Subject: Telepresence robot for hospital wards

Hello,

We make video-consultation equipment for hospitals and sell it through medical dealers. Doctors who can't enter an isolation ward, or who work in another town, want to do their own rounds. We need a telepresence robot: it drives on wheels under remote control, shows the doctor's face, and lets the doctor see, hear and speak. We expect 500 a year. It belongs in the middle of the market, so cost matters, but after safety and reliability.

The picture must be at least 300 mm wide. The head must rise at least 150 mm within 12 s, to suit seated and standing people, and tilt at least 20° up and down. It must carry a 0.5 kg clip-on instrument and stay put without power. Lowered, the robot may stand 1.5 m tall.

To pass between beds, the base may be 450 mm wide and 520 mm long, and nothing may be wider than 500 mm. Two people must be able to carry it, so 32 kg at most. It should do 0.8 m/s on the level, stop within 400 mm, and never drive over a stair edge. Expect 1:12 ramps, square sills of 6 mm and bevelled half-inch (12.7 mm) thresholds. It must hold on a ramp with the power off, yet staff must be able to push it with a flat battery. The sideways push of IEC 60601-1, 15% of its weight, should not overturn it.

It must run five hours at an average of 50 W. Our dock charges a 25.2 V lithium pack at 4 A through two sprung pins, 36 mm apart, 180 mm above the floor and 60 mm proud of the dock, with an infrared beacon midway.

It will be wiped with disinfectant several times a day, so no cables outside. Dealers' technicians repair on site with hand tools.

We have an assembly hall, a toolroom and a test bench, and regular suppliers for castings, extrusions, sheet metal, springs, mouldings, machining, plating, electronics and cable sets.

The designer's answer:

**What a tall, narrow robot has to survive**

I work the loads at the 32 kg limit, 314 N. A 1:12 ramp pulls with 314 × 0.083 = 26 N. The standard's sideways push is 0.15 × 314 = 47 N, taken at up to 1.5 m. The head must overhang forward so that people see the screen and not the mast, which shifts weight toward the nose.

**Where the wheels stand**

Sprung drive wheels between four castors would follow uneven floors best. But 5 mm of difference in spring travel across a 314 mm track leans a head 1373 mm high by 1373 × 5/314 = 22 mm. So the robot stands unsprung on two drive wheels and two tail castors. On a twisted floor one castor lifts.

An axle directly under the neck also loses: I estimate the mass centre about 7 mm ahead of the neck, so the robot would drop onto its nose. The axle goes 80 mm ahead of the neck, and four 12 mm steel plates in the tail balance the head. The wheels then carry about two thirds of the weight. Two rollers under the nose, 13 mm clear of the floor, catch a forward tip.

**Driving, braking and sills**

Each wheel is a bought 180 mm hub motor, 3 N m rated and 7 peak, without gears or belts to service. At 570°/s it runs 0.9 m/s. A 6 mm square sill asks 105 N × 32 mm = 3.4 N m per wheel, above the rated torque but under the peak.

The spring-applied brakes hold 2 N m each: 4/0.09 = 44 N against the ramp's 26 N. Stronger braking would endanger the balance. At 44 N, with the head raised, the tipping moment is about 44 × 0.39 = 17 N m, against 314 × 0.073 = 23 N m from the weight. A button on the column releases the brakes while there is power. A T-handle on the back does it by Bowden cables with a flat battery.

**Raising the head**

A belt lift would need its own brake. A Tr12 × 2 screw locks itself, as its thread rises only 0.06 per unit of travel. At 600 rpm it lifts 20 mm/s, so the 200 mm stroke takes 10 s. A 0.35 N m gear motor through a screw of about 27% efficiency gives 2π × 0.35 × 0.27/0.002 = 300 N, for a head, neck and instrument of about 60 N.

The neck is a ground stainless tube, 31.9 mm outside, in two acetal bushes 148 mm apart. The carriage below it slides between the milled walls of an aluminium channel, the spine, on two acetal pads that stop it turning. The top stop is the carriage on the lower bush; the bottom stop is the nut on the lower block.

**A tilt that yields to a hand**

I allow a 4 kg head with its centre 60 mm from the axis, plus the instrument at the screen: 2.4 + 0.5 = 2.9 N m. A worm gear motor gives 3.5 N m and holds without power. A hand pulling the head would load the worm, so the drive passes through a friction clutch. Seven disc springs press it, and a shim picked at assembly sets it to slip at 4.3 N m. That is 19 N at the head's top edge, 223 mm above the axis, before the head's own weight helps or hinders. The encoder reads the other trunnion, so it still gives the true angle. A pin in a slot stops the travel at 27°.

**Covers at 500 a year**

The base shell is large and needs few details, so it is vacuum formed in ABS, 6.35 mm sheet thinning to about 3.3. That asks for leaning walls and round edges, and bonded blocks take its screws. The sensor strip stands proud of it, since the formed wall takes no sharp recess.

The column halves (ABS) and the bezel, head shell, tilt cover and cap (PC-ABS) need bosses, wells and notches, so they are injection moulded, with mostly 3 mm walls and 2° of draft outside. The diffuser and sensor strip are moulded PC. The depth window is laser-cut acrylic.

**Metal parts**

The chassis is one 10 mm aluminium plate, laser cut, then drilled, tapped and reamed in a jig. Its edge lies about 1.2 mm behind the shell at the corners and the tail. The shell's M4 screws have 8 mm holes, so a blow from the front or from behind reaches that edge before the screws.

Ballast and axle clamps are laser-cut steel; tray, brackets, drip cover and head carrier are bent sheet. The spine is sawn from standard channel and only its inside is milled true. Blocks, yoke and cheeks are milled from 6061, with bearing seats cut in the same set-up as the outline. Trunnions, collar and contacts are turned.

**Power, sensing and cables**

A 290 Wh pack gives 290/50 = 5.8 h. The stop button's two contacts each feed one of two drive relays in series; the computer stays on, so the call continues.

Cliff sensors dip 15° and meet the floor about 416 mm ahead of the axle. Stopping from 0.9 m/s takes 0.81/(2 × 44/32) = 0.29 m, which leaves about 0.14 s to react. Sonars look forward and back, and contact edges guard the tail and the front of the nose.

All cables run inside. The trunk to the head has a coiled length in the neck that takes the lift's stroke. A sloping cover keeps drips from the column off the two base boards.

**Assembly and a dealer's repair**

Running gear and boards go on the chassis first. The spine is built aside with its lift and bolted on, then the column closes round it. The base shell comes down over the column, and the head clamps onto the neck before its tilt cover goes on. The battery goes in last, from below.

For repair, four screws free the base shell. It slides 160 mm up the column on looped leads, and the boards and fuses are reached with the head in place.

**Check against the brief**

- Picture: met, 344 mm wide.
- Rise: met by calculation, 200 mm in 10 s, of which the limit switches leave about 192. Tilt: met, 25° each way.
- Instrument, and head held without power: met by calculation. The tilt needs 2.9 N m of the clutch's 4.3, and worm and screw lock themselves.
- Lowered height: met, 1359 mm upright and about 1370 with the head tilted.
- Size: met so far. The base is about 400 × 463 mm with both contact edges; the head is widest at 438 mm. Whether the base keeps within 450 × 520 mm with the nose's corners guarded, the rollers further forward and the stabilisers folded is still to be checked.
- Mass: about 29 kg when I add the parts up. That is under 32, but leaves only about 3 kg for the stabilisers, the guard for the nose's corners and the roller brakes; to be weighed with them.
- Speed: met, 0.9 m/s on the level.
- Stopping: 0.29 m by calculation, which leaves 0.11 m of the 400 mm, or 0.12 s, for the reaction. This and the stair edges are to be tested.
- Ramps, sills and thresholds: torque suffices, but the rollers clear a 12.7 mm threshold by only 0.3 mm. Tyre squash and wear can use that up, so the rollers' height must be set anew when they move forward. To be tested, also on slippery floors.
- Holding on a ramp: met, 44 N against 26. Pushing with a flat battery: met by the T-handle.
- Sideways push: missed. At the neck, with the castors trailing, the wheel-to-castor line lies 131 mm out, so it overturns at 131/1373, under 10% of its weight, and at about 9% at 1.5 m. Even a full 450 mm base would reach only about 11%. I keep the narrow base; the "no pushing" sign for the tilt cover's back isn't in the model yet. A sign won't stop a fall: stabilisers that touch the floor, so that it can't lean first, must bring the tipping line out to 0.15 × 1500 = 225 mm or more on both sides, inside the 500 mm overall. Pushed from the front, it goes over its trailing castors at (152 + 7)/1500, under 11%, so the stabilisers must reach 225 mm behind the mass centre too. How they fold between beds and pass sills, and what keeps it upright meanwhile, has to be worked out.
- Running time: met with a new pack, 5.8 h. At 250/290 = 86% of its capacity only five hours are left, so it needs a larger pack or a set time for its change.
- Dock: pitch, height and beacon match. The contact edge stands about 47 mm behind the contacts, inside the pins' 60. The contacts lean 16°, so docking is to be tested. The pack is 25.2 V nominal and 29.4 V full; I must ask you whether the dock charges that far.
- Cables inside: met. Disinfectant on ABS, PC-ABS, PC and acrylic: to be tested. The tilt cover has no seal; its flange and the neck's slot need a guard against liquid before release.
- Repair with hand tools: met for boards, wheels and battery, which is changed from below. Glued-in sensors are changed with the piece that holds them.
- Cost: not costed. Parts, tooling and assembly must first be priced for 500 a year.

Two more weak spots remain. Sonars alone can miss a foot, so a contact edge 320 mm long crosses the nose, 8 mm proud of it. It cuts the drives and sets the brakes, after the sonars have slowed the robot to a speed still to be tested. But the nose's corners, with their 15 mm radius, are too tight for such a strip. About 40 mm of the width on each side, corner and wheel arch, is still bare, and how to guard it has to be worked out. A firm push from behind puts the robot on its front rollers, and it can then roll away. Each roller needs a friction brake of (47 + 26) × 0.016/2 = 0.58 N m. How far forward they must then stand, with the nose's edge still ahead of them, so that it doesn't pitch over them and they still clear the foot of a ramp, has to be worked out.

**Still too easy to push over**

The stabilisers, the guard for the nose's corners, the roller brakes, the rollers' move forward, the tilt cover's guard against liquid and the "no pushing" sign aren't in the model that follows. It can't be released without all six.

design.py (build123d, millimetres) builds the pieces and their assembly, and ends with product, the parts list, where each made piece names the folder of its shop programs. Its other words: bodies: what moves as one, the first standing still; joins: how the copies of a body hold; joints: a tree, each at 0 in the pose drawn; holds_by: the pair that keeps a setting, or hand, or load; flexible: thin and springy; stops: copies that meet at the end of a range; couples: gears, screws, belts and cables; rolls: how it runs on the floor; cables: drawn only; order: each copy with the way it comes from, and how far; show: about six seconds of the product at work; along: threaded on before the wire is fixed; yearly: how many are made in a year; spec: the ratings, loads, sizes and flows of such a product; drives: what moves each axis; tools: tool points with their payload; unit: two parts of one bought reducer or screw. Part 1 of 4:

FILE: design.py
"""Hospital telepresence robot: two hub motors and two castors, a lifting neck and a tilting screen head.

z is up, the neck stands on the z axis and the screen faces -y. Most pieces that occur once are drawn where they stand.
"""

import functools
import math
from typing import NamedTuple

from build123d import *


SIDES = (-1, 1)
X, Y, Z = Vector(1, 0, 0), Vector(0, 1, 0), Vector(0, 0, 1)
UP = (Align.CENTER, Align.CENTER, Align.MIN)
DOWN = (Align.CENTER, Align.CENTER, Align.MAX)
DRAFT = 2  # outer walls of mouldings
BOSS_DRAFT = 0.7
SHUT_OFF = 4  # sides of notches, where cavity and core shut on each other
WALL = 3  # moulded covers
ROOT_R, BOSS_ROOT_R = WALL / 2, WALL / 4  # their inside corners between walls, and at bosses and wells
LEAD_IN = 0.5
GRIP, BEARING_GRIP, JOURNAL_GRIP = 0.02, 0.01, 0.005  # interference of dowels and bushes, of ball bearings in their seats, and on their shafts

# Base shell
RIM_Z = 25  # ground clearance
BASE_SHEET, BASE_WALL = 6.35, 3.3  # before and after forming
BASE_HALF, BASE_FRONT = 183, -230  # front corners at the rim
BASE_REAR, BASE_REAR_R, BASE_REAR_LEAN = 205, 80, 16
BASE_LEAN, BASE_TAPER, BASE_EDGE_R = 8, 3.5, 15
HOOD = [(-246, 0), (-243, 60), (-236, 112), (-218, 165), (-188, 218), (-148, 256), (-95, 273), (-20, 276), (80, 268), (200, 243)]
HOOD_CROWN, CROWN_SPAN = 17, 200
SHOULDER = [(-225, 204), (-183, 241), (-140, 268), (-92, 284), (-20, 290), (60, 284), (150, 267)]
SHOULDER_CROWN, SHOULDER_Y, SHOULDER_Z = 18, -34, 250
SHOULDER_L, SHOULDER_W, SHOULDER_LEAN, SHOULDER_EDGE_R = 290, 222, 12, 6
FAIRING_X, FAIRING_Z, FAIRING_R = 195, 112, 91  # outer face at the rim, centre and radius of its arch
FAIRING_LEAN, FAIRING_FLARE, FAIRING_EDGE_R = 3, 33, 14
SOCKET_GAP, SOCKET_FRONT_GAP = 1.5, 8
STRIP_Z, STRIP_L, STRIP_H, STRIP_WALL, BOND_LINE = 72, 280, 30, 2, 0.05
SONAR_X, SONAR_PITCH, SONAR_D, SONAR_L, SONAR_BACK = 112, 26, 16, 12, -226.5
EYE_D, EYE_BACK, SLEEVE_WALL, SLEEVE_ROOT_R = 5, -237.5, 1.4, 1
SONAR_HOLE, EYE_HOLE = 21.75, 10.5  # in the shell, clear of the sleeves' rounded roots
SWITCH_X, HANDLE_Z, CONTACT_X, CONTACT_Z = -42, 218, 18, 180  # on the flat of the back, the dock's eye between the contacts
GUARD_D, GUARD_L, GUARD_X, GUARD_ANGLE = 18, 20, 50, 30  # four sonars in the contacts' row: two look back, two out of the corners
EDGE_Z, EDGE_H, EDGE_T, EDGE_FRONT = 40, 20, 8, 178  # the contact edge round the tail
NOSE_EDGE_L, NOSE_LEAD_X, NOSE_LEAD_Y = 320, 5, -244.3  # another across the nose, between its corners, and where its lead enters it
CLIFF_PORT_X, REAR_PORT_X, CLIFF_PORT_L, CLIFF_PORT_H, PORT_D = 64, 40, 18, 9, 20.5  # the cliff sensors look out through the strip and the back

# Column: height, half width, depth to the front and to the back, fullness of the prow
COLUMN = [(260, 83, 86, 78, 0.4), (367, 83, 86, 79, 0.4), (474, 83, 82, 79, 0.4), (581, 79, 75, 76, 0.42),
          (688, 73, 66, 69, 0.45), (795, 65, 55, 59, 0.5), (902, 52, 40, 43, 0.58)]
COLUMN_FOOT, COLUMN_TOP, COLUMN_EDGE_R = 264, 890, 9
COLUMN_ROOF = {-1: 1.5, 1: 14}  # its fall from the seam
COLUMN_SEAM, COLUMN_BACK_FULLNESS = 10, 0.58
COLUMN_FLOOR, COLUMN_FOOT_R = 1.5, 6  # the floor's rise from the seam, and its edge, down in the base's socket
COLUMN_SCREWS = [(s * x, z) for s in SIDES for x, z in ((69, 325), (65, 575), (50, 800))]
COLUMN_JOINT, COLUMN_MOUNT_X = COLUMN_SEAM - 12, 19  # where wells and bosses meet
LIGHT_Z, LIGHT_L, LIGHT_W, LIGHT_WALL, LIGHT_FLANGE = 593, 464, 46, 2, 5
NECK_D, NECK_WALL, NECK_PLAY = 32, 2, 0.1
COLLAR_D, COLLAR_H, COLLAR_PCD = 60, 21, 46
COLLAR_Z = COLUMN_TOP + 0.5
STOP_Y, STOP_Z, RELEASE_Y, RELEASE_Z, BUTTON_PAD_D = 62, 805, 67, 750, 36  # stop button and brake release, at hand height on the column's back
STOP_HOLE, STOP_NOTCH_W, STOP_NOTCH_H, RELEASE_HOLE = 16.2, 1.7, 17.9, 12.2  # IEC 60947-5-1, size 16 with its key notch

# Head
GLASS_Y = -130
HEAD_W, HEAD_H, HEAD_R, HEAD_Z, HEAD_EDGE_R = 438, 326, 42, 1210, 4
HEAD_SEAM, HEAD_BACK, HEAD_BACK_R = -114, -90, 7
HEAD_TOP = HEAD_Z + HEAD_H / 2
BROW_R, BROW_RISE, BROW_BLEND = 76, 11, 20
SCREEN_W, SCREEN_H, SCREEN_Z = 344, 194, 1224
CAMERA_Z, CAMERA_D, CAMERA_DISH, MIC_X = 1359, 22, 0.7, 17
DEPTH_Z, DEPTH_L, DEPTH_H, DEPTH_WINDOW = 1076, 92, 16, 1
DEPTH_EYES = [(-38, 7), (-14, 9), (19, 9), (38, 6)]  # place and diameter
DEPTH_EARS, CAMERA_EARS = [(s * 56, DEPTH_Z) for s in SIDES], [(s * 22, CAMERA_Z - 9) for s in SIDES]
CAP_D, CAP_Y, CAP_H, CAP_WALL = 114, -72, 25.5, 2.5
CAP_Z = HEAD_TOP + 0.5
RIM_D, RIM_BORE, RIM_H = 116, 104, 7
RIM_BREAK = 0.3  # its inner edge
CAP_SCREWS = [(-38, CAP_Y - 8), (38, CAP_Y - 8), (0, CAP_Y + 32)]  # a straight driver passes the cheeks
LIP_H, LIP_T, LIP_PLAY, LIP_END_PLAY = 2, 1.1, 0.8, 0.8  # room a side for both shells' shrinkage, and over the lip for its gate's vestige
HEAD_SCREWS = [(s * x, z) for s in SIDES for x, z in ((199, 1070), (199, 1350), (100, 1061), (100, 1359))]
CARRIER_SCREWS = [(s * 190, z) for s in SIDES for z in (1118, 1222, 1326)]
COVER = [(HEAD_BACK - 20, 1058), (2, 1062), (62, 1115), (62, 1250), (-4, 1369), (HEAD_BACK - 20, 1373)]  # side view
COVER_HALF, COVER_CORNER_R, COVER_EDGE_R, COVER_FLANGE = 78, 45, 18, 14
COVER_ROWS, OPENING_LOW = (1100, 1335), 1097
COVER_SCREWS = [(s * 86, z) for s in SIDES for z in COVER_ROWS]
NECK_SLOT_W = 38
SPEAKER_X, SPEAKER_Z, SPEAKER_D = 150, 1122, 50
VENTS = [(-150, 1315), (150, 1315), (150, 1190)]

# Screws for plastics: TAPPING 2.9 in the head, 3.5 in the column
HEAD_PILOT, HEAD_CLEAR, HEAD_BOSS, HEAD_WELL = 2.5, 3.3, 6, 7.4
COLUMN_PILOT, COLUMN_CLEAR, COLUMN_BOSS, COLUMN_WELL = 3, 4, 7, 9
WELL_WALL, WELL_FLOOR = 2, 2.5
CARRIER_CLEAR = 4  # wide, as the moulded bezel's bosses stray against the carrier's cut holes

# Running gear. It stands unsprung on both drive wheels, which carry two thirds of its weight, and on two castors at the tail
WHEEL_D, WHEEL_W, TRACK, AXLE_Y = 180, 44, 314, -80
AXLE_Z, AXLE_D, AXLE_FLATS = WHEEL_D / 2, 16, 13
AXLE_X, AXLE_BLOCK_W, AXLE_BLOCK_L, AXLE_DOWEL_PITCH = 109.5, 23, 62, 49
CLAMP_PITCH, CLAMP_L, CLAMP_T = 30, 46, 12
LEVER_X, LEVER_Z, LEVER_L, LEVER_SWING, ABUTMENT_Z = 128, 131, 22, 25, 152  # each brake's release lever, and the stop for its cable's sheath
CASTOR_D, CASTOR_W, CASTOR_H, CASTOR_TRAIL = 75, 25, 100, 30  # for square sills of 8 and bevelled thresholds of 13
CASTORS = [(s * 82, 122) for s in SIDES]  # as far out as they can swivel, 3 clear of the shell
ROLLER_D, ROLLER_W, ROLLER_Y, ROLLER_RISE = 32, 11.8, -216, 13  # anti-tip rollers under the nose; they clear thresholds and the foot of a 1:12 ramp
LEG_X, LEG_Y, LEG_W, LEG_L, LEG_EYE_R, LEG_PITCH = 88, -183, 16, 40, 10, 24
PIVOT_D, PIVOT_L = 8, 12  # shoulder screws ISO 7379, for the rollers and the tilt's clutch

# Chassis
PLATE_T = 10
CHASSIS_Z = CASTOR_H
CHASSIS_TOP = CHASSIS_Z + PLATE_T
CHASSIS_HALF = [(8, -214), (8, -231), (45, -230), (86, -227), (86, -205), (138, -205), (138, -223), (158, -221), (162, -216), (160, -177), (100, -177), (100, -125),
                (121, -112), (121, -48), (100, -35), (100, 10), (146, 55), (143, 92), (160, 108), (160, 190), (8, 190), (8, 164)]  # notched for the shell's sensors and leads
SHELL_GAP = 1.2  # the plate's edge backs the shell so closely at nose, corners and tail, and takes its blows
CHASSIS_WINDOW, CHASSIS_WINDOW_Y = (62, 22, 8), -121  # under each board
WAY_D, WAYS = 30, [(-58, -161), (58, -161), (0, 73)]
BATTERY_W, BATTERY_L, BATTERY_H, BATTERY_Y, BATTERY_VOLTS = 132, 150, 70, -22, 25.2
TRAY_T, TRAY_R, TRAY_L, TRAY_FLANGE, TRAY_TAB_W, TRAY_TAB_H = 1.5, 1.5, 108, 19, 70, 16
CUSHION_L, CUSHION_W, CUSHION_X = 30, 26, 45
TRAY_SCREW_X, TRAY_PITCH = 79, 88
BALLAST_T, BALLAST_COUNT, BALLAST_FRONT, BALLAST_SCREW_X, BALLAST_SCREW_Y, BALLAST_NUT_ROOM = 12, 4, 98, 50, 122, 20
BALLAST_TOP = CHASSIS_TOP + BALLAST_COUNT * BALLAST_T
CLIFF_FRONT, CLIFF_REAR, CLIFF_DIP, CLIFF_SPLAY = (50, -203), (26, 151), 15, 20  # each beam meets the floor 270 beyond its sensor, in the track of a wheel
CLIFF_L, CLIFF_W, CLIFF_H, CLIFF_PITCH, CLIFF_DROP = 20, 31, 11, 25.4, 22
SHEET_T, SHEET_R, SHEET_CORNER_R = 1.5, 1.5, 4  # brackets and drip cover
BRACKET_W, BRACKET_FOOT, BRACKET_TONGUE, BRACKET_SCREW, BRACKET_PITCH = 35, 24, 24, 16, 20
CONNECTOR_FRONT, CONNECTOR_REAR, CONNECTOR_L, CONNECTOR_W, CONNECTOR_H, CONNECTOR_EAR, CONNECTOR_PITCH = (0, -176), (-76, 10), 44, 20, 10, 2.5, 30
DRIP_Z, DRIP_W, DRIP_L, DRIP_FLANGE, DRIP_FALL, DRIP_SCREW, DRIP_PITCH = 238, 208, 136, 20, 8, 12, 36
BLOCK_W, BLOCK_H, BLOCK_WALL, BLOCK_RIB, BLOCK_BOSS, BLOCK_SCREW, BLOCK_LIP, BLOCK_FLOAT_D = 18.5, 12, 3, 2.6, 11, 15, 2, 8
INSERT_THREAD, INSERT_D, INSERT_L, HEAVY_WASHER_T = 4, 5, 8, 1.6
BLOCK_ROWS = (-197, 80)
BOARD_T, BOARD_R, BOARD_W, BOARD_L, BOARD_X, BOARD_Y, BOARD_RISE, BOARD_INSET = 1.6, 3, 92, 86, 49, -101, 6, 5

# Spine and lift
FOOT_W, FOOT_T, FOOT_PITCH, FOOT_DOWEL_X, FOOT_TENON = 100, 10, 80, 42, 26
SPINE_W, SPINE_STOCK, SPINE_WALL, SPINE_FRONT, SPINE_TOP = 60, 4, 3, -24, 870
SPINE_Z = CHASSIS_TOP + FOOT_T
INNER_HALF, INNER_FRONT = SPINE_W / 2 - SPINE_WALL, SPINE_FRONT + SPINE_WALL
BLOCK_REAR = 48  # back face of the blocks in the spine
LIFT_RANGE = (-40, 160)
SCREW_Y, SCREW_D, SCREW_LEAD, SCREW_END_D = 33, 12, 2, 8  # Tr12 x 2, whose root of 9.5 leaves whole journals and shoulders
NUT_D, NUT_FLANGE_D, NUT_FLANGE_T, NUT_L, NUT_PCD = 18, 33, 4, 24, 25
CARRIAGE_Z, CARRIAGE_H, CARRIAGE_GAP, NECK_SEAT = 500, 30, 2, 24
PAD_D, PAD_T, PAD_Y = 12, 5, 26
LOWER_H, GUIDE_H, MOTOR_PLATE_T = 16, 30, 10
MID_H = GUIDE_H  # both take the same bush
BUSH_OD, BUSH_FLANGE_D, BUSH_FLANGE_T = 36, 39, 2
BARB, BARB_L, SLEEVE_SLIT = 0.6, 2.5, 5  # of the split sleeves that snap into the blocks
WIPER_BORE, WIPER_T, WIPER_ROOM = 31, 3.5, 3
LOWER_Z = CARRIAGE_Z - NUT_FLANGE_T + LIFT_RANGE[0] - LOWER_H
MID_Z = CARRIAGE_Z + CARRIAGE_H + LIFT_RANGE[1] + BUSH_FLANGE_T
GUIDE_Z, GUIDE_REAR, COLLAR_SPIGOT_D = SPINE_TOP - GUIDE_H, 30, 54
MOTOR_Z, MOTOR_PCD, MOTOR_BOSS_D = LOWER_Z - 48, 28, 22
COUPLING_D, COUPLING_L, COUPLING_HUB, COUPLING_Z = 20, 32, 12, MOTOR_Z + 8  # an Oldham coupling, as motor and screw each have their own bearings
SCREW_BEARING, TILT_BEARING = (8, 12.5, 22, 7), (12, 14.9, 21, 5)  # 608 and 6801: bore, inner ring, outside, width
CABLE_WAY_D, LINER_BORE, LINER_FLANGE_D = 26, 22, 29
SPINE_SCREW_Y = (-13, 18)
LIMIT_Y, LIMIT_GAP, LIMIT_LEAD = 10, 1, 4  # the gap to the carriage is set by the nut; it trips so far before the hard stop
LIGHT_BOARD_L, LIGHT_BOARD_W, LIGHT_BOARD_RISE = 440, 24, 3
LIGHT_BOARD_SCREWS = (-210, -70, 70, 210)

# Tilt unit
TILT_Y, TILT_Z, TILT_RANGE, TILT_STOP = -55, 1150, 25, 27  # at either stop, head and cover stay 25 from the neck (ISO 13854, fingers)
YOKE_W, YOKE_H, YOKE_REAR, YOKE_SLIT, YOKE_SEAT = 40, 34, 31, 5, 29
TRUNNION_FLANGE_D, TRUNNION_FLANGE_T, TRUNNION_PCD, TRUNNION_D, TRUNNION_PILOT = 31, 4, 23, 12, 3
CHEEK_X, CHEEK_T, CHEEK_PITCH, CHEEK_PAD, CHEEK_WAY = 25, 8, 75, 15, 44
CLUTCH_STUB, CLUTCH_DISCS, CLUTCH_RECESS, LINING_D, LINING_BORE, LINING_T = 19, 7, 0.5, 30, 20, 1  # 820 N on the lining: the head slips at 4.3 N m, under the worm's 5
CLUTCH_SHIM_D, CLUTCH_SHIM_T = 14, 1  # DIN 988; its thickness is picked at assembly, in steps of 0.1, until the clutch slips at that torque
WORM_BOSS_D, WORM_BOSS_H = 13, 1.8
STOP_PIN_R, STOP_PIN_SEAT = 22, 7
DOWEL_D, DOWEL_L = 5, 16  # ISO 2338, in the foot, in the axle blocks and as the tilt's stop pin
DOWEL_FIT, DOWEL_MOUTH, DOWEL_TRAVEL, DOWEL_SLOT_DEPTH = DOWEL_D + 0.03, DOWEL_D + 0.6, 1, 7  # the second of two dowels stands in a slot
NECK_Z = CARRIAGE_Z + CARRIAGE_H - NECK_SEAT
NECK_TOP = TILT_Z - YOKE_H / 2 + YOKE_SEAT
WORM_HOLES = [(TILT_Y + s * 15, TILT_Z + z) for s in SIDES for z in (35, -13)]

# Inside of the head
DISPLAY_W, DISPLAY_H, DISPLAY_T, DISPLAY_Z, DISPLAY_ROOM = 360, 222, 6, 1220, 1.1
CARRIER_Y, CARRIER_T, CARRIER_R = -118, 2, 2  # front face
CARRIER_HALF, CARRIER_LOW, CARRIER_HIGH = 198, 1094, 1340
RAIL_L, RAIL_T, RAIL_DEEP, RAIL_ROWS, RAIL_SCREW_X = 360, 6, 15, (1101, 1332), (29, 100, 171)  # two flat bars on edge, which make a frame with the cheeks
CARRIER_WINDOWS = [(0, 1272), (-128, 1262), (128, 1172)]  # for the display's leads and for air
SHELF_HALF, SHELF_Z, SHELF_END = 44, 1364, -30  # the bent top flange, which carries the cap
STANDOFF_L = 8
COMPUTER_AT, COMPUTER_SIZE = (-128, 1262), (100, 72)
MODEM_AT, MODEM_SIZE = (-68, 1178), (40, 70)
BLOWER_AT, BLOWER_D, BLOWER_T, BLOWER_MOUTH, BLOWER_EARS = (-153, 1196), 50, 15, 20, [(-22, -19), (20, 21)]  # its mouth lies under the computer's fins
HEAD_BOARD_AT, HEAD_BOARD_SIZE = (84, 1250), (92, 84)  # the trunk's socket lies in the opening of the head shell
FOAM_L, FOAM_W, FOAM_T, FOAM_R, FOAM_ROWS = 330, 14, 4, 2, (1135, 1300)
TRUNK_D, CLIP_FOOT, HEAD_CLIP_Z = 6, 1.5, 1218
P_CLIP_W, P_CLIP_T, P_CLIP_GRIP, P_CLIP_SCREW, P_CLIP_END, SPINE_CLIP_Z, YOKE_CLIP_Y = 10, 1.2, 2.6, 11, 16, 278, -28
LEAD_D, LEAD_Y, LEAD_CLIP_ROWS = 2.7, 3, (345, 480, 615, 750)  # the stop and release leads run outside the spine's left flank, away from the lift
COIL_R, COIL_TURNS, COIL_LOW, COIL_HIGH = 9, 24, 700, 960  # the trunk's coiled part, 144 long when closed


# ---------------------------------------------------------------- holes and other common features

PITCH = {2: 0.4, 3: 0.5, 4: 0.7, 5: 0.8, 6: 1, 8: 1.25, 10: 1.5, 12: 1.75}
TAP_DRILL = {2: 1.6, 3: 2.5, 4: 3.3, 5: 4.2, 6: 5, 8: 6.8, 10: 8.5, 12: 10.2}
CLEAR = {2: 2.4, 3: 3.4, 4: 4.5, 5: 5.5, 6: 6.6, 8: 9}
COUNTERBORE = {3: 6.5, 4: 8, 5: 10, 6: 11}
COUNTERSINK = {3: 6.8, 4: 9.1}


class Holes(NamedTuple):
    """Like holes that enter at places and run along way. kind: drilled, reamed, tapped, flat (a counterbore) or bored (a seat)."""
    kind: str
    d: float
    depth: float
    way: Vector
    places: list
    through: bool = True
    sink: float = 0
    pitch: float = 0  # of a fine thread

    @property
    def drill_depth(self):
        """A blind thread is drilled three pitches deeper, a blind reamed hole one millimetre."""
        extra = {"tapped": 3 * PITCH.get(self.d, 0), "reamed": 1}.get(self.kind, 0)
        return self.depth + (0 if self.through else extra)

    @property
    def far_mouths(self):
        """A seat that goes through has its lead-in at both ends."""
        return [Vector(place) + self.way * self.depth for place in self.places if self.through and self.kind in ("bored", "reamed")]

    @property
    def drill_d(self):
        return {"tapped": self.d - self.pitch if self.pitch else TAP_DRILL.get(self.d), "reamed": round(self.d - 0.2, 1) if self.d <= 13 else round(self.d, 1) - 0.25}.get(self.kind, self.d)


def along(at, way):
    """A place whose z axis points along way."""
    return Plane(at, z_dir=way).location


def tan(degrees):
    return math.tan(math.radians(degrees))


def cos(degrees):
    return math.cos(math.radians(degrees))


def polar(radius, count, start=0):
    return [(radius * cos(start + k * 360 / count), radius * cos(start + k * 360 / count - 90)) for k in range(count)]


def corners(centre, size, inset):
    """The four fixing points of a board."""
    return [(centre[0] + i * (size[0] / 2 - inset), centre[1] + j * (size[1] / 2 - inset)) for i in SIDES for j in SIDES]


def mirrored(half):
    return half + [(-x, y) for x, y in reversed(half)]


def make_holes(table):
    """Cuts a table of holes from the part that is being built."""
    for holes in table:
        mouths = [along(place, holes.way) for place in holes.places]
        with Locations(*mouths):
            Cylinder(holes.d / 2, holes.depth, align=UP, mode=Mode.SUBTRACT)
            if holes.drill_depth > holes.depth:
                Cylinder(holes.drill_d / 2, holes.drill_depth, align=UP, mode=Mode.SUBTRACT)
        if holes.sink:
            with Locations(*mouths, *[along(place, -holes.way) for place in holes.far_mouths]):
                Cone(holes.sink / 2, holes.d / 2, (holes.sink - holes.d) / 2, align=UP, mode=Mode.SUBTRACT)


def pegs(places, way, d, length, draft=BOSS_DRAFT, mode=Mode.SUBTRACT):
    """Drafted bosses, wells or pins: d across at each place, growing along way."""
    with Locations(*[along(place, way) for place in places]):
        if draft:
            Cone(d / 2, d / 2 + length * tan(draft), length, align=UP, mode=mode)
        else:
            Cylinder(d / 2, length, align=UP, mode=mode)


def dowel_slot():
    """A blind slot along x, with its mouth on z = 0. It lies on the line between two dowels, so it sets the angle and lets their distance stray."""
    with BuildPart() as slot:
        for width, depth, taper in ((DOWEL_FIT, DOWEL_SLOT_DEPTH, 0), (DOWEL_MOUTH, (DOWEL_MOUTH - DOWEL_FIT) / 2, 45)):
            with BuildSketch():
                SlotCenterToCenter(DOWEL_TRAVEL, width)
            extrude(amount=depth, taper=taper)
    return slot.part


def facing(y):
    """A sketch plane at y, seen from the front: its points are (x, z), and it extrudes toward the front."""
    return Plane.XZ.offset(-y)


def at_y(y, points):
    return [(x, y, z) for x, z in points]


def at_z(z, points):
    return [(x, y, z) for x, y in points]


def turned(profile):
    """A solid of revolution about z from (radius, z) points."""
    with BuildPart() as body:
        with BuildSketch(Plane.XZ):
            Polygon(*profile, align=None)
        revolve(axis=Axis.Z)
    return body.part


class BentStrip(NamedTuple):
    """Sheet with one bend at the origin: its foot lies on z = 0 toward -x, its leg rises by angle. holes: diameters with their places, x counted along the sheet."""
    width: float
    foot: float
    leg: float
    angle: float
    holes: list


def bent_strip(sheet):
    width, foot, leg, angle, holes = sheet
    way, top = Vector(X).rotate(Axis.Z, angle), Vector(-SHEET_T * tan(angle / 2), SHEET_T)
    inner, outer = (top, Vector()) if angle > 0 else (Vector(), top)
    with BuildPart() as strip:
        with BuildSketch(Plane.XZ) as section:
            Polygon((-foot, 0), (0, 0), way * leg, way * leg + Z.cross(way) * SHEET_T, top, (-foot, SHEET_T), align=None)
            for corner, radius in ((inner, SHEET_R), (outer, SHEET_R + SHEET_T)):
                fillet(section.vertices().sort_by_distance(corner)[0], radius)
        extrude(amount=width / 2, both=True)
        fillet([edge for edge in strip.edges().filter_by(GeomType.LINE) if abs(edge.length - SHEET_T) < 0.01], SHEET_CORNER_R)
        for d, places in holes:
            with Locations(*[Rot(0, -angle * (x > 0), 0) * Pos(x, y) for x, y in places]):
                Cylinder(d / 2, SHEET_T, align=UP, mode=Mode.SUBTRACT)
    return strip.part


# ---------------------------------------------------------------- base shell

@functools.cache
def crowned(name, inset):
    """All that lies under the hood's or the shoulder's surface: a side profile that falls away toward both sides."""
    profile, crown = {"hood": (HOOD, HOOD_CROWN), "shoulder": (SHOULDER, SHOULDER_CROWN)}[name]
    curve = Edge.make_spline([Vector(*point) for point in profile])
    steps = [k / 16 for k in range(17)]
    with BuildPart() as body:
        for x, drop in ((-CROWN_SPAN, crown), (0, 0), (CROWN_SPAN, crown)):
            points = [curve @ t + (curve % t).cross(Z) * (drop + inset) for t in steps]
            with BuildSketch(Plane.YZ.offset(x)):
                with BuildLine():
                    Spline(*points)
                    Polyline(points[-1], (BASE_REAR + 40, -20), (points[0].X, -20), points[0])
                make_face()
        loft()
    return body.part


def crown_edges(part, above):
    top = max(part.faces().filter_by(GeomType.BSPLINE), key=lambda face: face.area)
    return [edge for edge in top.edges() if edge.bounding_box().max.Z > above + 1]


def skirt_reach(z, inset):
    """The skirt's half width at its front corners, and the y of its back."""
    return (rim - (z - RIM_Z) * tan(lean) - inset / cos(lean) for rim, lean in ((BASE_HALF, BASE_LEAN), (BASE_REAR, BASE_REAR_LEAN)))


def skirt_plan(z, inset):
    """The flanks and the tail at a height; it runs out past the hood."""
    half, rear = skirt_reach(z, inset)
    with BuildSketch() as plan:
        Polygon(*mirrored([(half - (y - BASE_FRONT) * tan(BASE_TAPER), y) for y in (BASE_FRONT - 70, rear)]), align=None)
        fillet(plan.vertices().group_by(Axis.Y)[-1], BASE_REAR_R - inset)
    return plan.sketch


def skirt_band(inset, low, high):
    with BuildPart() as band:
        for z in (low, high):
            with BuildSketch(Plane.XY.offset(z)):
                add(skirt_plan(z, inset))
        loft(ruled=True)
    return band.part


def skirt_body(inset, low):
    with BuildPart() as skirt:
        add(skirt_band(inset, low, low + 280))
        add(crowned("hood", inset), mode=Mode.INTERSECT)
        fillet(crown_edges(skirt.part, low), BASE_EDGE_R - inset)
    return skirt.part


def shoulder_body(inset):
    below = 55
    grow = 2 * (below * tan(SHOULDER_LEAN) - inset / cos(SHOULDER_LEAN))
    with BuildPart() as shoulder:
        with BuildSketch(Plane.XY.offset(SHOULDER_Z - below)):
            with Locations((0, SHOULDER_Y)):
                SlotOverall(SHOULDER_L + grow, SHOULDER_W + grow, rotation=90)
        extrude(amount=2 * below, taper=SHOULDER_LEAN)
        add(crowned("shoulder", inset), mode=Mode.INTERSECT)
        fillet(crown_edges(shoulder.part, 0), SHOULDER_EDGE_R - inset)
    return shoulder.part


def fairing_bodies(inset, low):
    """The two arches over the drive wheels."""
    face = Plane((FAIRING_X, AXLE_Y, RIM_Z), x_dir=(-tan(FAIRING_LEAN), 1, 0), z_dir=(1, tan(FAIRING_LEAN), tan(FAIRING_LEAN)))
    depth, spring = 62, FAIRING_Z - RIM_Z
    radius = FAIRING_R + depth * tan(FAIRING_FLARE) - inset / cos(FAIRING_FLARE)
    with BuildPart() as fairing:
        with BuildSketch(face.offset(-depth)):
            with BuildLine():
                arch = CenterArc((0, spring), radius, FAIRING_LEAN, 180 - 2 * FAIRING_LEAN)
                foot = (arch @ 0).X + ((arch @ 0).Y + 80) * tan(FAIRING_LEAN)
                Polyline(arch @ 1, (-foot, -80), (foot, -80), arch @ 0)
            make_face()
        extrude(amount=depth - inset, taper=FAIRING_FLARE)
        split(bisect_by=Plane.XY.offset(low))
        outer = fairing.faces().sort_by(Axis.X)[-1]
        fillet([edge for edge in outer.edges() if edge.center().Z > low + 1], FAIRING_EDGE_R - inset)
        mirror(about=Plane.YZ)
    return fairing.part


@functools.cache
def base_body(inset):
    """The base's outer form, or with inset its room, which runs out under the rim."""
    low = RIM_Z - (5 if inset else 0)
    with BuildPart() as body:
        add(skirt_body(inset, low))
        add(shoulder_body(inset))
        add(fairing_bodies(inset, low))
    return body.part


def socket_outline():
    """The opening in the shoulder that the column stands in."""
    _, half, front, rear, fullness = COLUMN[0]
    with BuildSketch() as socket:
        for side, depth in ((-1, front + SOCKET_FRONT_GAP), (1, rear + SOCKET_GAP)):
            add(Face(column_section(0, half + SOCKET_GAP, depth, fullness, side, COLUMN_SEAM)))
    return socket.sketch


REAR_WAY = Vector(0, -1, -tan(BASE_REAR_LEAN)).normalized()  # into the flat of the back


def on_rear(x, z):
    return Vector(x, BASE_REAR - (z - RIM_Z) * tan(BASE_REAR_LEAN), z)


def on_corner(side, z):
    """A point of the tail's corner, GUARD_ANGLE round from the flank."""
    half, rear = skirt_reach(z, 0)
    centre = Vector(side * (half - (rear - BASE_REAR_R - BASE_FRONT) * tan(BASE_TAPER) - BASE_REAR_R / cos(BASE_TAPER)), rear - BASE_REAR_R, z)
    return centre + Vector(side, tan(GUARD_ANGLE)).normalized() * BASE_REAR_R


def corner_way(side):
    """Into the wall there."""
    return (Vector(-side * tan(GUARD_ANGLE), 1).cross(on_corner(side, RIM_Z) - on_corner(side, CONTACT_Z)) * side).normalized()


GUARDS = [(on_corner(-1, CONTACT_Z), corner_way(-1)), *[(on_rear(s * GUARD_X, CONTACT_Z), REAR_WAY) for s in SIDES], (on_corner(1, CONTACT_Z), corner_way(1))]  # place, and way in
REAR_HOLES = [*[Holes("drilled", d, BASE_WALL + 1, REAR_WAY, [on_rear(x, z) for x in across]) for d, z, across in (
    (PORT_D, STRIP_Z, [-REAR_PORT_X, REAR_PORT_X]), (19.25, HANDLE_Z, [SWITCH_X]), (12.2, HANDLE_Z, [0]), (5.1, CONTACT_Z, [0]), (5.2, CONTACT_Z, [-CONTACT_X, CONTACT_X]), (5.1, EDGE_Z, [0]))],
    *[Holes("drilled", GUARD_D + 0.25, BASE_WALL + 1, way, [place]) for place, way in GUARDS]]
SONAR_EYES = [(s * SONAR_X + k * SONAR_PITCH / 2, STRIP_Z) for s in SIDES for k in SIDES]
CLIFF_PORTS = [(s * CLIFF_PORT_X, STRIP_Z) for s in SIDES]
SLEEVES = [(at_y(SONAR_BACK, SONAR_EYES), SONAR_D + 0.6), ([(0, EYE_BACK, STRIP_Z)], EYE_D + 0.3)]  # the strip's sleeves: their inner ends, and their bore there
FRONT_HOLES = [Holes("drilled", d, 9, Y, places) for d, places in (
    *[(d, [(x, -240 + 0.1 * (abs(x) - SONAR_X), z) for x, z in row]) for d, row in ((SONAR_HOLE, SONAR_EYES), (PORT_D, CLIFF_PORTS))], (EYE_HOLE, [(0, -244, STRIP_Z)]), (5.1, [(NOSE_LEAD_X, NOSE_LEAD_Y - 2, EDGE_Z)]))]


def make_base_shell():
    with BuildPart() as shell:
        add(base_body(0))
        add(base_body(BASE_WALL), mode=Mode.SUBTRACT)
        with BuildSketch(Plane.XY.offset(SHOULDER_Z)):
            add(socket_outline())
        extrude(amount=50, mode=Mode.SUBTRACT)
        make_holes(FRONT_HOLES + REAR_HOLES)
    return shell.part


def slot_body(front, z, length, width, depth, draft, upright=False):
    """A round-ended prism, length x width at y = front, that runs back by depth and grows by its draft."""
    with BuildPart() as prism:
        with BuildSketch(facing(front)):
            with Locations((0, z)):
                SlotOverall(length, width, rotation=90 * upright)
        extrude(amount=-depth, taper=-draft)
    return prism.part


def make_sensor_strip():
    """A thin fascia, bonded to the hood, whose five sleeves reach through the shell."""
    # It stands proud by its wall, as the formed shell takes no sharp recess
    with BuildPart() as strip:
        add(slot_body(BASE_FRONT - 18, STRIP_Z, STRIP_L, STRIP_H, 30, 0))
        add(crowned("hood", -BOND_LINE), mode=Mode.SUBTRACT)
        for places, bore in SLEEVES:
            pegs(places, -Y, bore + 2 * SLEEVE_WALL, 20, mode=Mode.ADD)
        add(crowned("hood", -STRIP_WALL), mode=Mode.INTERSECT)
        back = max(strip.faces().filter_by(GeomType.BSPLINE), key=lambda face: len(face.inner_wires()))
        fillet([edge for root in back.inner_wires() for edge in root.edges()], SLEEVE_ROOT_R)
        for places, bore in SLEEVES:
            pegs(places, -Y, bore, 20, draft=-1)
        with BuildSketch(facing(BASE_FRONT)):
            with Locations(*CLIFF_PORTS):
                SlotOverall(CLIFF_PORT_L, CLIFF_PORT_H)
        extrude(amount=20, taper=1, mode=Mode.SUBTRACT)
    return strip.part


# ---------------------------------------------------------------- column shells

def column_section(z, half, depth, fullness, side, seam):
    """Half of the column's outline, from the seam to the prow (side -1) or to the back (side 1)."""
    rise, full = side * depth - seam, fullness if side < 0 else COLUMN_BACK_FULLNESS
    flank = [(half, seam), (half - abs(rise) * full * tan(DRAFT), seam + rise * full), (half * full, seam + rise), (0, seam + rise)]
    right, left = [(x, y, z) for x, y in flank], [(-x, y, z) for x, y in reversed(flank)]
    return Wire([Edge.make_bezier(*right), Edge.make_bezier(*left), Edge.make_line(left[-1], right[0])])


@functools.cache
def column_half(side, inset):
    """One half's outer form, or with inset a room in it, which runs out past the seam."""
    seam = COLUMN_SEAM - side * bool(inset)
    with BuildPart() as half:
        loft([Face(column_section(z, width - inset, (front if side < 0 else rear) - inset, fullness, side, seam)) for z, width, front, rear, fullness in COLUMN])
        split(bisect_by=Plane((0, COLUMN_SEAM, COLUMN_TOP - inset), z_dir=(0, side * tan(COLUMN_ROOF[side]), 1)), keep=Keep.BOTTOM)
        split(bisect_by=Plane((0, COLUMN_SEAM, COLUMN_FOOT + inset), z_dir=(0, -side * tan(COLUMN_FLOOR), 1)))
        for end, radius in ((-1, COLUMN_EDGE_R), (0, COLUMN_FOOT_R)):
            fillet([edge for edge in half.faces().sort_by(Axis.Z)[end].edges() if edge.length > 1 and abs(edge.center().Y - seam) > 1], radius - inset)
    return half.part


def column_notches(side):
    """Ways through a half's roof for the collar's spigot, and through its floor for the spine and the cables. Their sides and outer faces lean out toward the seam."""
    reach, half, boss = (SPINE_FRONT - 0.4 if side < 0 else BLOCK_REAR + 12), SPINE_W / 2 + 0.3, COLLAR_SPIGOT_D / 2 + 0.4
    seam = COLUMN_SEAM - side
    with BuildPart() as notches:
        with BuildSketch(Plane.XY.offset(COLUMN_FOOT - 6)):
            Polygon(*mirrored([(half + abs(reach - seam) * tan(SHUT_OFF), seam), (half, reach)])[::side], align=None)
        extrude(amount=WALL + 10, dir=Z)
        with BuildSketch(Plane.XY.offset(COLUMN_TOP - 10)):
            Circle(boss)
            if side < 0:
                Polygon(*mirrored([polar(boss, 1, -SHUT_OFF)[0], (boss / cos(SHUT_OFF) + seam * tan(SHUT_OFF), seam)]), align=None)
        extrude(amount=16)
        for y, z, out, slope in ((reach, COLUMN_FOOT, -1, COLUMN_FLOOR), (side * boss, COLUMN_TOP, 1, COLUMN_ROOF[side])):
            far_end = (0, y, z - out * abs(y - COLUMN_SEAM) * tan(slope))
            split(bisect_by=Plane(far_end, z_dir=(0, side * tan(slope + SHUT_OFF), out)), keep=Keep.BOTTOM)
    return notches.part


def light_prism(grow, draft=0.6):
    return slot_body(-95, LIGHT_Z, LIGHT_L + 2 * grow, LIGHT_W + 2 * grow, 70, draft, upright=True)


def roots(room):
    """The edges where bosses or wells meet the curved wall of a column half."""
    wall = [edge for face in room.faces().filter_by(GeomType.BSPLINE) if face.bounding_box().size.Y > WALL for edge in face.edges()]
    return [edge for face in room.faces().filter_by(GeomType.CONE) for edge in face.edges() if edge in wall]


def make_column_front():
    with BuildPart() as room:
        add(column_half(-1, WALL))
        pegs(at_y(COLUMN_JOINT, COLUMN_SCREWS), -Y, COLUMN_BOSS, 60)
        fillet(roots(room.part), BOSS_ROOT_R)
    with BuildPart() as shell:
        add(column_half(-1, 0))
        add(room.part, mode=Mode.SUBTRACT)
        add(column_notches(-1), mode=Mode.SUBTRACT)
        add(light_prism(-0.4), mode=Mode.SUBTRACT)
        pegs(at_y(COLUMN_JOINT, COLUMN_SCREWS), -Y, COLUMN_PILOT, 20, draft=0)
    return shell.part


COLUMN_MOUNTS = [(s * COLUMN_MOUNT_X, z) for s in SIDES for z in (LOWER_Z + LOWER_H / 2, MID_Z + MID_H / 2)]
COLUMN_WELLS = ((COLUMN_JOINT, COLUMN_SCREWS, COLUMN_CLEAR), (BLOCK_REAR, COLUMN_MOUNTS, 5))  # foot, places, hole


def button_pads(inset):
    """Two flat pads on the column's back, or with inset the room behind them."""
    with BuildPart() as pads:
        pegs([(0, STOP_Y - inset, STOP_Z), (0, RELEASE_Y - inset, RELEASE_Z)], -Y, BUTTON_PAD_D - 2 * inset, 14 - inset, draft=8, mode=Mode.ADD)
    return pads.part


def make_column_rear():
    """Six wells reach over the seam to the front shell's bosses, four stand on the bearing blocks."""
    with BuildPart() as wells:
        for foot, places, _ in COLUMN_WELLS:
            pegs(at_y(foot, places), Y, COLUMN_WELL + 2 * WELL_WALL, 90, mode=Mode.ADD)
    with BuildPart() as room:
        add(column_half(1, WALL))
        add(wells.part, mode=Mode.SUBTRACT)
        fillet(roots(room.part), BOSS_ROOT_R)
        add(button_pads(WALL))
    with BuildPart() as shell:
        add(column_half(1, 0))
        add(button_pads(0))
        add(room.part, mode=Mode.SUBTRACT)
        add(column_notches(1), mode=Mode.SUBTRACT)
        pegs(at_y(COLUMN_JOINT, COLUMN_SCREWS), Y, COLUMN_WELL + 2 * WELL_WALL, 12, mode=Mode.ADD)
        for foot, places, hole in COLUMN_WELLS:
            pegs(at_y(foot + WELL_FLOOR, places), Y, COLUMN_WELL, 90)
            pegs(at_y(foot, places), Y, hole, WELL_FLOOR, draft=0)
        pegs([(0, RELEASE_Y, RELEASE_Z)], -Y, RELEASE_HOLE, WALL, draft=0)
        with BuildSketch(facing(STOP_Y)):
            with Locations((0, STOP_Z)):
                Circle(STOP_HOLE / 2)
                Rectangle(STOP_NOTCH_W, STOP_NOTCH_H - STOP_HOLE / 2, align=(Align.CENTER, Align.MIN))
        extrude(amount=WALL, mode=Mode.SUBTRACT)
    return shell.part


def make_diffuser():
    """Flush with the prow, on a flange that is bonded inside the front shell."""
    with BuildPart() as flange:
        add(light_prism(LIGHT_FLANGE, 0))
        add(column_half(-1, WALL + 0.05), mode=Mode.INTERSECT)
    with BuildPart() as room:
        add(light_prism(-0.6 - LIGHT_WALL))
        add(column_half(-1, LIGHT_WALL), mode=Mode.INTERSECT)
    with BuildPart() as diffuser:
        add(light_prism(-0.6))
        add(column_half(-1, 0), mode=Mode.INTERSECT)
        add(flange.part)
        add(column_half(-1, WALL + LIGHT_WALL), mode=Mode.SUBTRACT)
        add(room.part, mode=Mode.SUBTRACT)
    return diffuser.part


# ---------------------------------------------------------------- head shells

def head_outline(inset):
    """The head seen from the front, with the brow over the camera."""
    brow_z = HEAD_TOP + BROW_RISE - BROW_R
    with BuildSketch() as outline:
        with Locations((0, HEAD_Z)):
            RectangleRounded(HEAD_W - 2 * inset, HEAD_H - 2 * inset, HEAD_R - inset)
        with Locations((0, brow_z)):
            Circle(BROW_R - inset)
        fillet([v for v in outline.vertices() if abs(v.X) < BROW_R and v.Y > brow_z], BROW_BLEND + inset)
    return outline.sketch


@functools.cache
def head_half(side, inset):
    """Outer form of the bezel (side -1) or of the head shell (side 1), or with inset its room."""
    face, radius = (GLASS_Y, HEAD_EDGE_R) if side < 0 else (HEAD_BACK, HEAD_BACK_R)
    with BuildPart() as half:
        with BuildSketch(facing(HEAD_SEAM)):
            add(head_outline(inset))
        extrude(amount=HEAD_SEAM - face + side * inset, taper=DRAFT)
        fillet(half.faces().sort_by(Axis.Y)[0 if side < 0 else -1].edges(), radius - inset)
    return half.part


def make_bezel():
    inside = GLASS_Y + WALL
    bosses = ((HEAD_SEAM, HEAD_SCREWS), (CARRIER_Y, CARRIER_SCREWS), (CARRIER_Y, DEPTH_EARS + CAMERA_EARS))
    with BuildPart() as bezel:
        add(head_half(-1, 0))
        add(head_half(-1, WALL), mode=Mode.SUBTRACT)
        with BuildSketch(facing(HEAD_SEAM)):  # lip
            add(head_outline(WALL - LIP_T))
            add(head_outline(WALL), mode=Mode.SUBTRACT)
        extrude(amount=-LIP_H)
        for top, places in bosses:
            pegs(at_y(top, places), -Y, HEAD_BOSS, top - inside, mode=Mode.ADD)
            pegs(at_y(top, places), -Y, HEAD_PILOT, top - inside, draft=0)
        with BuildSketch(facing(inside)):  # ribs that locate the display
            with Locations((0, DISPLAY_Z)):
                with GridLocations(DISPLAY_W + 1.8 + 2 * DISPLAY_ROOM, 104, 2, 2):
                    Rectangle(1.8, 30)
                with GridLocations(240, DISPLAY_H + 1.8 + 2 * DISPLAY_ROOM, 2, 2):
                    Rectangle(40, 1.8)
        extrude(amount=-5, taper=1)
        with BuildSketch(facing(inside)):
            with Locations((0, SCREEN_Z)):
                RectangleRounded(SCREEN_W, SCREEN_H, 1)
        extrude(amount=WALL, taper=-15, mode=Mode.SUBTRACT)
        with BuildSketch(facing(GLASS_Y)):  # the shield round the camera
            with Locations((0, HEAD_TOP + BROW_RISE - BROW_R)):
                Circle(BROW_R - HEAD_EDGE_R - 1)
            with Locations((0, CAMERA_Z + 22)):
                Circle(37, mode=Mode.INTERSECT)
        extrude(amount=-CAMERA_DISH, mode=Mode.SUBTRACT)
        with BuildSketch(facing(GLASS_Y)):
            with Locations((0, DEPTH_Z)):
                SlotOverall(DEPTH_L + 0.3, DEPTH_H + 0.3)
        extrude(amount=-DEPTH_WINDOW, mode=Mode.SUBTRACT)
        with BuildSketch(facing(GLASS_Y)):
            with Locations((0, DEPTH_Z)):
                SlotOverall(DEPTH_L - 4, DEPTH_H - 4)
            with Locations((0, CAMERA_Z)):
                Circle(CAMERA_D / 2 + 0.1)
                with GridLocations(2 * MIC_X, 0, 2, 1):
                    Circle(0.6)
        extrude(amount=-WALL, mode=Mode.SUBTRACT)
    return bezel.part


def head_shell_openings():
    """The way for the tilt unit and the carrier's shelf, grilles and vents."""
    with BuildSketch() as openings:
        with Locations((0, OPENING_LOW)):
            RectangleRounded(2 * (COVER_HALF - 7), SHELF_Z + CARRIER_T + 1 - OPENING_LOW, 3, align=(Align.CENTER, Align.MIN))
        for x, z in [BLOWER_AT, *[(s * SPEAKER_X, SPEAKER_Z) for s in SIDES]]:
            for k in range(-3, 4):
                with Locations((x + 6 * k, z)):
                    SlotOverall(2 * math.sqrt(21**2 - (6 * k) ** 2), 2.5, rotation=90)
        with Locations(*VENTS):
            with GridLocations(8, 0, 10, 1):
                SlotOverall(26, 2.5, rotation=90)
    return openings.sketch


def make_head_shell():
    inside = HEAD_BACK - WALL
    with BuildPart() as room:
        add(head_half(1, WALL))
        pegs(at_y(HEAD_SEAM, HEAD_SCREWS), Y, HEAD_WELL + 2 * WELL_WALL, 30)
    with BuildPart() as shell:
        add(head_half(1, 0))
        add(room.part, mode=Mode.SUBTRACT)
        with BuildSketch(facing(HEAD_SEAM)):  # rebate for the bezel's lip
            add(head_outline(WALL - LIP_T - LIP_PLAY))
            add(head_outline(WALL + 1), mode=Mode.SUBTRACT)
        extrude(amount=-LIP_H - LIP_END_PLAY, mode=Mode.SUBTRACT)
        pegs(at_y(HEAD_SEAM + WELL_FLOOR, HEAD_SCREWS), Y, HEAD_WELL, 30)
        pegs(at_y(HEAD_SEAM, HEAD_SCREWS), Y, HEAD_CLEAR, WELL_FLOOR, draft=0)
        pegs(at_y(inside - 7, COVER_SCREWS), Y, HEAD_BOSS, 7, mode=Mode.ADD)
        pegs(at_y(inside - 7, COVER_SCREWS), Y, HEAD_PILOT, 7 + WALL, draft=0)
        with BuildSketch(facing(inside)):  # seats for the loudspeakers' rims
            with Locations(*[(s * SPEAKER_X, SPEAKER_Z) for s in SIDES]):
                Circle(SPEAKER_D / 2 + 2)
                Circle(SPEAKER_D / 2 + 0.2, mode=Mode.SUBTRACT)
        extrude(amount=2.5)
        with BuildSketch(facing(HEAD_BACK)):
            add(head_shell_openings())
        extrude(amount=WALL + 1, taper=1, mode=Mode.SUBTRACT)
    return shell.part


@functools.cache
def cover_body(inset):
    """The hump behind the head that hides the tilt unit."""
    with BuildPart() as hump:
        with BuildSketch(Plane.YZ) as side_view:
            Polygon(*COVER, align=None)
            fillet([v for v in side_view.vertices() if v.X > HEAD_BACK], COVER_CORNER_R)
            if inset:
                offset(amount=-inset, kind=Kind.INTERSECTION)
        extrude(amount=COVER_HALF + 5, both=True)
        for s in SIDES:
            split(bisect_by=Plane((s * (COVER_HALF - inset), HEAD_BACK, 0), z_dir=(s, tan(DRAFT), 0)), keep=Keep.BOTTOM)
        split(bisect_by=facing(HEAD_BACK - bool(inset)), keep=Keep.BOTTOM)
        flanks = hump.faces().sort_by(Axis.X)
        fillet([edge for face in (flanks[0], flanks[-1]) for edge in face.edges() if edge.center().Y > HEAD_BACK + 1], COVER_EDGE_R - inset)
    return hump.part


def cover_notches():
    """The slot that the neck swings in, and the way for the cap's bosses."""
    with BuildPart() as notches:
        with BuildSketch(facing(HEAD_BACK - 1)):
            with Locations((0, TILT_Z - 60)):
                SlotOverall(122, NECK_SLOT_W + 2.6, rotation=90)
        extrude(amount=-160, taper=0.55)
        with BuildSketch(Plane.XY.offset(SHELF_Z - 2)) as plan:
            Polygon(*mirrored([(44, HEAD_BACK - 1), (42, CAP_Y + 39)]), align=None)
            fillet(plan.vertices().group_by(Axis.Y)[-1], 20)
        extrude(amount=15)
    return notches.part

def make_tilt_cover():
    with BuildPart() as cover:
        add(cover_body(0))
        with BuildSketch(facing(HEAD_BACK)):
            with Locations((0, sum(COVER_ROWS) / 2)):
                RectangleRounded(2 * (COVER_HALF + COVER_FLANGE), COVER_ROWS[1] - COVER_ROWS[0] + 24, 10)
        extrude(amount=-WELL_FLOOR)
        flange_edges = cover.edges().filter_by_position(Axis.Y, HEAD_BACK + WELL_FLOOR - 0.01, HEAD_BACK + WELL_FLOOR + 0.01)
        fillet(flange_edges.filter_by(Axis.Z).filter_by_position(Axis.X, -COVER_HALF, COVER_HALF), ROOT_R)
        add(cover_body(WALL), mode=Mode.SUBTRACT)
        add(cover_notches(), mode=Mode.SUBTRACT)
        pegs(at_y(HEAD_BACK, COVER_SCREWS), Y, HEAD_CLEAR, WELL_FLOOR, draft=0)
    return cover.part


def cap_body(inset):
    """The drum on the head, with the step that takes the bright rim."""
    step, top, outer, inner = CAP_H - RIM_H - inset, CAP_H - inset, CAP_D / 2 - inset, RIM_BORE / 2 - 0.1 - inset
    return turned([(0, 0), (outer, 0), (outer - step * tan(1), step), (inner, step), (inner - RIM_H * tan(1), top), (0, top)])


def brow_notch():
    with BuildPart() as notch:
        with BuildSketch(facing(HEAD_BACK + 2 - CAP_Y)):
            with Locations((0, -CAP_Z)):
                add(head_outline(-0.5))
        extrude(amount=50)
        split(bisect_by=Plane.XY.offset(-1))
    return notch.part


def make_cap():
    feet = [(x, y - CAP_Y, SHELF_Z + CARRIER_T - CAP_Z) for x, y in CAP_SCREWS]
    with BuildPart() as cap:
        add(cap_body(0))
        add(cap_body(CAP_WALL), mode=Mode.SUBTRACT)
        add(brow_notch(), mode=Mode.SUBTRACT)
        pegs(feet, Z, COLUMN_BOSS, CAP_H - CAP_WALL - feet[0][2], mode=Mode.ADD)
        pegs(feet, Z, COLUMN_PILOT + 0.1, CAP_H - CAP_WALL - feet[0][2], draft=-0.55)
        pegs(at_z(CAP_H - CAP_WALL, polar(17, 4, 45)), Z, 1.5, CAP_WALL, draft=0)  # microphone ports
    return cap.part


RIM_PROFILE = [(RIM_BORE / 2, 0), (RIM_D / 2 - LEAD_IN, 0), (RIM_D / 2, LEAD_IN), (RIM_D / 2, RIM_H - 1), (RIM_D / 2 - 1, RIM_H),
               (RIM_BORE / 2 + RIM_BREAK, RIM_H), (RIM_BORE / 2, RIM_H - RIM_BREAK)]


def make_cap_rim():
    return turned(RIM_PROFILE)


def make_depth_window():
    with BuildPart() as window:
        with BuildSketch():
            SlotOverall(DEPTH_L, DEPTH_H)
            for x, d in DEPTH_EYES:
                with Locations((x, 0)):
                    Circle(d / 2, mode=Mode.SUBTRACT)
        extrude(amount=DEPTH_WINDOW)
    return window.part


# ---------------------------------------------------------------- chassis and running gear

TRAY_SCREWS = [(s * TRAY_SCREW_X, BATTERY_Y + k * TRAY_PITCH / 2) for s in SIDES for k in SIDES]
BALLAST_SCREWS = [(s * BALLAST_SCREW_X, BALLAST_SCREW_Y) for s in SIDES]
AXLES, LEGS = ([(s * x, y) for s in SIDES] for x, y in ((AXLE_X, AXLE_Y), (LEG_X, LEG_Y)))
AXLE_SCREWS, AXLE_DOWELS, LEG_SCREWS = ([(x, y + k * pitch / 2) for x, y in places for k in SIDES] for places, pitch in ((AXLES, CLAMP_PITCH), (AXLES, AXLE_DOWEL_PITCH), (LEGS, LEG_PITCH)))
BRACKET_Z = CHASSIS_Z - CLIFF_DROP - SHEET_T
BRACKETS = [Location((s * x, y, BRACKET_Z), way * (90 - s * CLIFF_SPLAY)) for way, (x, y) in ((-1, CLIFF_FRONT), (1, CLIFF_REAR)) for s in SIDES]  # each looks along its x
BRACKET_FEET = [(-BRACKET_SCREW, s * BRACKET_PITCH / 2) for s in SIDES]
CONNECTORS = [Location((x, y, CHASSIS_TOP), turn) for (x, y), turn in ((CONNECTOR_FRONT, 0), (CONNECTOR_REAR, -90))]
CONNECTOR_EARS = [(CONNECTOR_L / 4, s * CONNECTOR_PITCH / 2) for s in SIDES]
BRACKET_SCREWS, CONNECTOR_SCREWS = ([tuple((place * Pos(point)).position)[:2] for place in places for point in points] for places, points in ((BRACKETS, BRACKET_FEET), (CONNECTORS, CONNECTOR_EARS)))
FOOT_SCREWS = [(i * FOOT_PITCH / 2, j * FOOT_PITCH / 2) for i in SIDES for j in SIDES]
FOOT_DOWELS = [(s * FOOT_DOWEL_X, 0) for s in SIDES]
BOARD_SCREWS = [point for s in SIDES for point in corners((s * BOARD_X, BOARD_Y), (BOARD_W, BOARD_L), BOARD_INSET)]

WALL_IN = (CHASSIS_TOP - RIM_Z) * tan(BASE_LEAN) + (BASE_WALL + BOND_LINE) / cos(BASE_LEAN)  # the shell's inside at the chassis
SHELL_BLOCKS = [Location((s * (BASE_HALF - (y - BASE_FRONT) * tan(BASE_TAPER) - WALL_IN), y, CHASSIS_TOP), 90 + s * (90 + BASE_TAPER)) for y in BLOCK_ROWS for s in SIDES]
SHELL_SCREWS = [tuple((place * Pos(BLOCK_SCREW, 0)).position)[:2] for place in SHELL_BLOCKS]

CHASSIS_CUT = [Holes("drilled", d, PLATE_T, -Z, at_z(CHASSIS_TOP, places)) for d, places in ((WAY_D, WAYS), (10.5, CASTORS))]
CHASSIS_HOLES = [Holes(kind, d, PLATE_T, -Z, at_z(CHASSIS_TOP, places)) for kind, d, places in (
    ("drilled", CLEAR[6], AXLE_SCREWS + LEG_SCREWS),
    ("drilled", BLOCK_FLOAT_D, SHELL_SCREWS),  # so wide that a blow slides the shell onto the plate's edge before its screws bear
    ("tapped", 6, FOOT_SCREWS + BALLAST_SCREWS), ("tapped", 4, TRAY_SCREWS + BRACKET_SCREWS + CONNECTOR_SCREWS), ("tapped", 3, BOARD_SCREWS),
    ("reamed", DOWEL_D - GRIP, FOOT_DOWELS + AXLE_DOWELS))]


def make_chassis(finished=True):
    """One plate, unbroken from axle to axle, that carries wheels, mast, battery and boards."""
    with BuildPart() as chassis:
        with BuildSketch(Plane.XY.offset(CHASSIS_Z)) as plan:
            Polygon(*mirrored(CHASSIS_HALF), align=None)
            fillet(plan.vertices(), 4)
            add(skirt_plan(CHASSIS_TOP, BASE_WALL + SHELL_GAP), mode=Mode.INTERSECT)
            with Locations(*[(s * BOARD_X, CHASSIS_WINDOW_Y) for s in SIDES]):
                RectangleRounded(*CHASSIS_WINDOW, mode=Mode.SUBTRACT)
        extrude(amount=PLATE_T)
        make_holes(CHASSIS_CUT + CHASSIS_HOLES * finished)
    return chassis.part


BALLAST_CUT = [Holes("drilled", BALLAST_NUT_ROOM, BALLAST_T, -Z, at_z(BALLAST_T, CASTORS))]
BALLAST_HOLES = [Holes("drilled", CLEAR[6], BALLAST_T, -Z, at_z(BALLAST_T, BALLAST_SCREWS))]


def make_ballast(finished=True):
    """A stack of these in the tail balances the head, and keeps the castors down when it brakes. The contact edge's lead rises in the notch."""
    with BuildPart() as ballast:
        with BuildSketch() as plan:
            Polygon(*mirrored([(BASE_HALF, BALLAST_FRONT), (BASE_HALF, BASE_REAR)]), align=None)
            add(skirt_plan(BALLAST_TOP, BASE_WALL + 2 * SHELL_GAP), mode=Mode.INTERSECT)
            fillet(plan.vertices().group_by(Axis.Y)[0], 4)
            with Locations((0, plan.sketch.bounding_box().max.Y)):
                Circle(BALLAST_T / 2, mode=Mode.SUBTRACT)
        extrude(amount=BALLAST_T)
        make_holes(BALLAST_CUT + BALLAST_HOLES * finished)
    return ballast.part


def rod_profile(d, length):
    r = d / 2
    return [(0, 0), (r - LEAD_IN, 0), (r, LEAD_IN), (r, length - LEAD_IN), (r - LEAD_IN, length), (0, length)]


TRAY_HALF, TRAY_END, TRAY_H = BATTERY_W / 2 + 0.5, BATTERY_L / 2 + 0.5, BATTERY_H + 0.7 * FOAM_T  # inside
BATTERY_Z = CHASSIS_Z - TRAY_H


def tray_section(half, low, foot):
    """A bent section whose floor's inside is at TRAY_H and whose legs end at low, with or without feet."""
    t, r = TRAY_T, TRAY_R
    right = [(half, TRAY_H), (half, low), *([(half + t + foot, low), (half + t + foot, low + t), (half + t, low + t)] if foot else [(half + t, low)]), (half + t, TRAY_H + t)]
    bends = {r: [(half, TRAY_H), *[(half + t, low + t)] * bool(foot)], r + t: [(half + t, TRAY_H + t), *[(half, low)] * bool(foot)]}
    with BuildSketch() as section:
        Polygon(*mirrored(right), align=None)
        for radius, spots in bends.items():
            fillet([section.vertices().sort_by_distance((s * x, z))[0] for x, z in spots for s in SIDES], radius)
    return section.sketch


def make_battery_tray():
    """A hat section, drawn with its feet on z = 0; a tab at each end stops the pack."""
    with BuildPart() as tray:
        for plane, section, length in ((Plane.XZ, tray_section(TRAY_HALF, 0, TRAY_FLANGE), TRAY_L), (Plane.YZ, tray_section(TRAY_END, TRAY_H - TRAY_TAB_H, 0), TRAY_TAB_W)):
            with BuildSketch(plane):
                add(section)
            extrude(amount=length / 2, both=True)
        make_holes([Holes("drilled", CLEAR[4], TRAY_T, Z, [(x, y - BATTERY_Y, 0) for x, y in TRAY_SCREWS])])
    return tray.part


def foam_pad(length, width):
    with BuildPart() as pad:
        with BuildSketch():
            RectangleRounded(length, width, FOAM_R)
        extrude(amount=FOAM_T)
    return pad.part


def make_battery_cushion():
    """Under the chassis; it takes up the play of the pack and of the tray."""
    return foam_pad(CUSHION_L, CUSHION_W)


BLOCK_DROP = CHASSIS_TOP - RIM_Z + 3 * BOND_LINE  # from a block's sole to its lip, on which the shell's rim is bedded
BLOCK_END = BLOCK_SCREW + BLOCK_BOSS / 2 + 1


def on_wall(z, inward=0):
    """A point of a shell block's side view, by its distance from the leaning wall."""
    return (z * tan(BASE_LEAN) + inward, z)
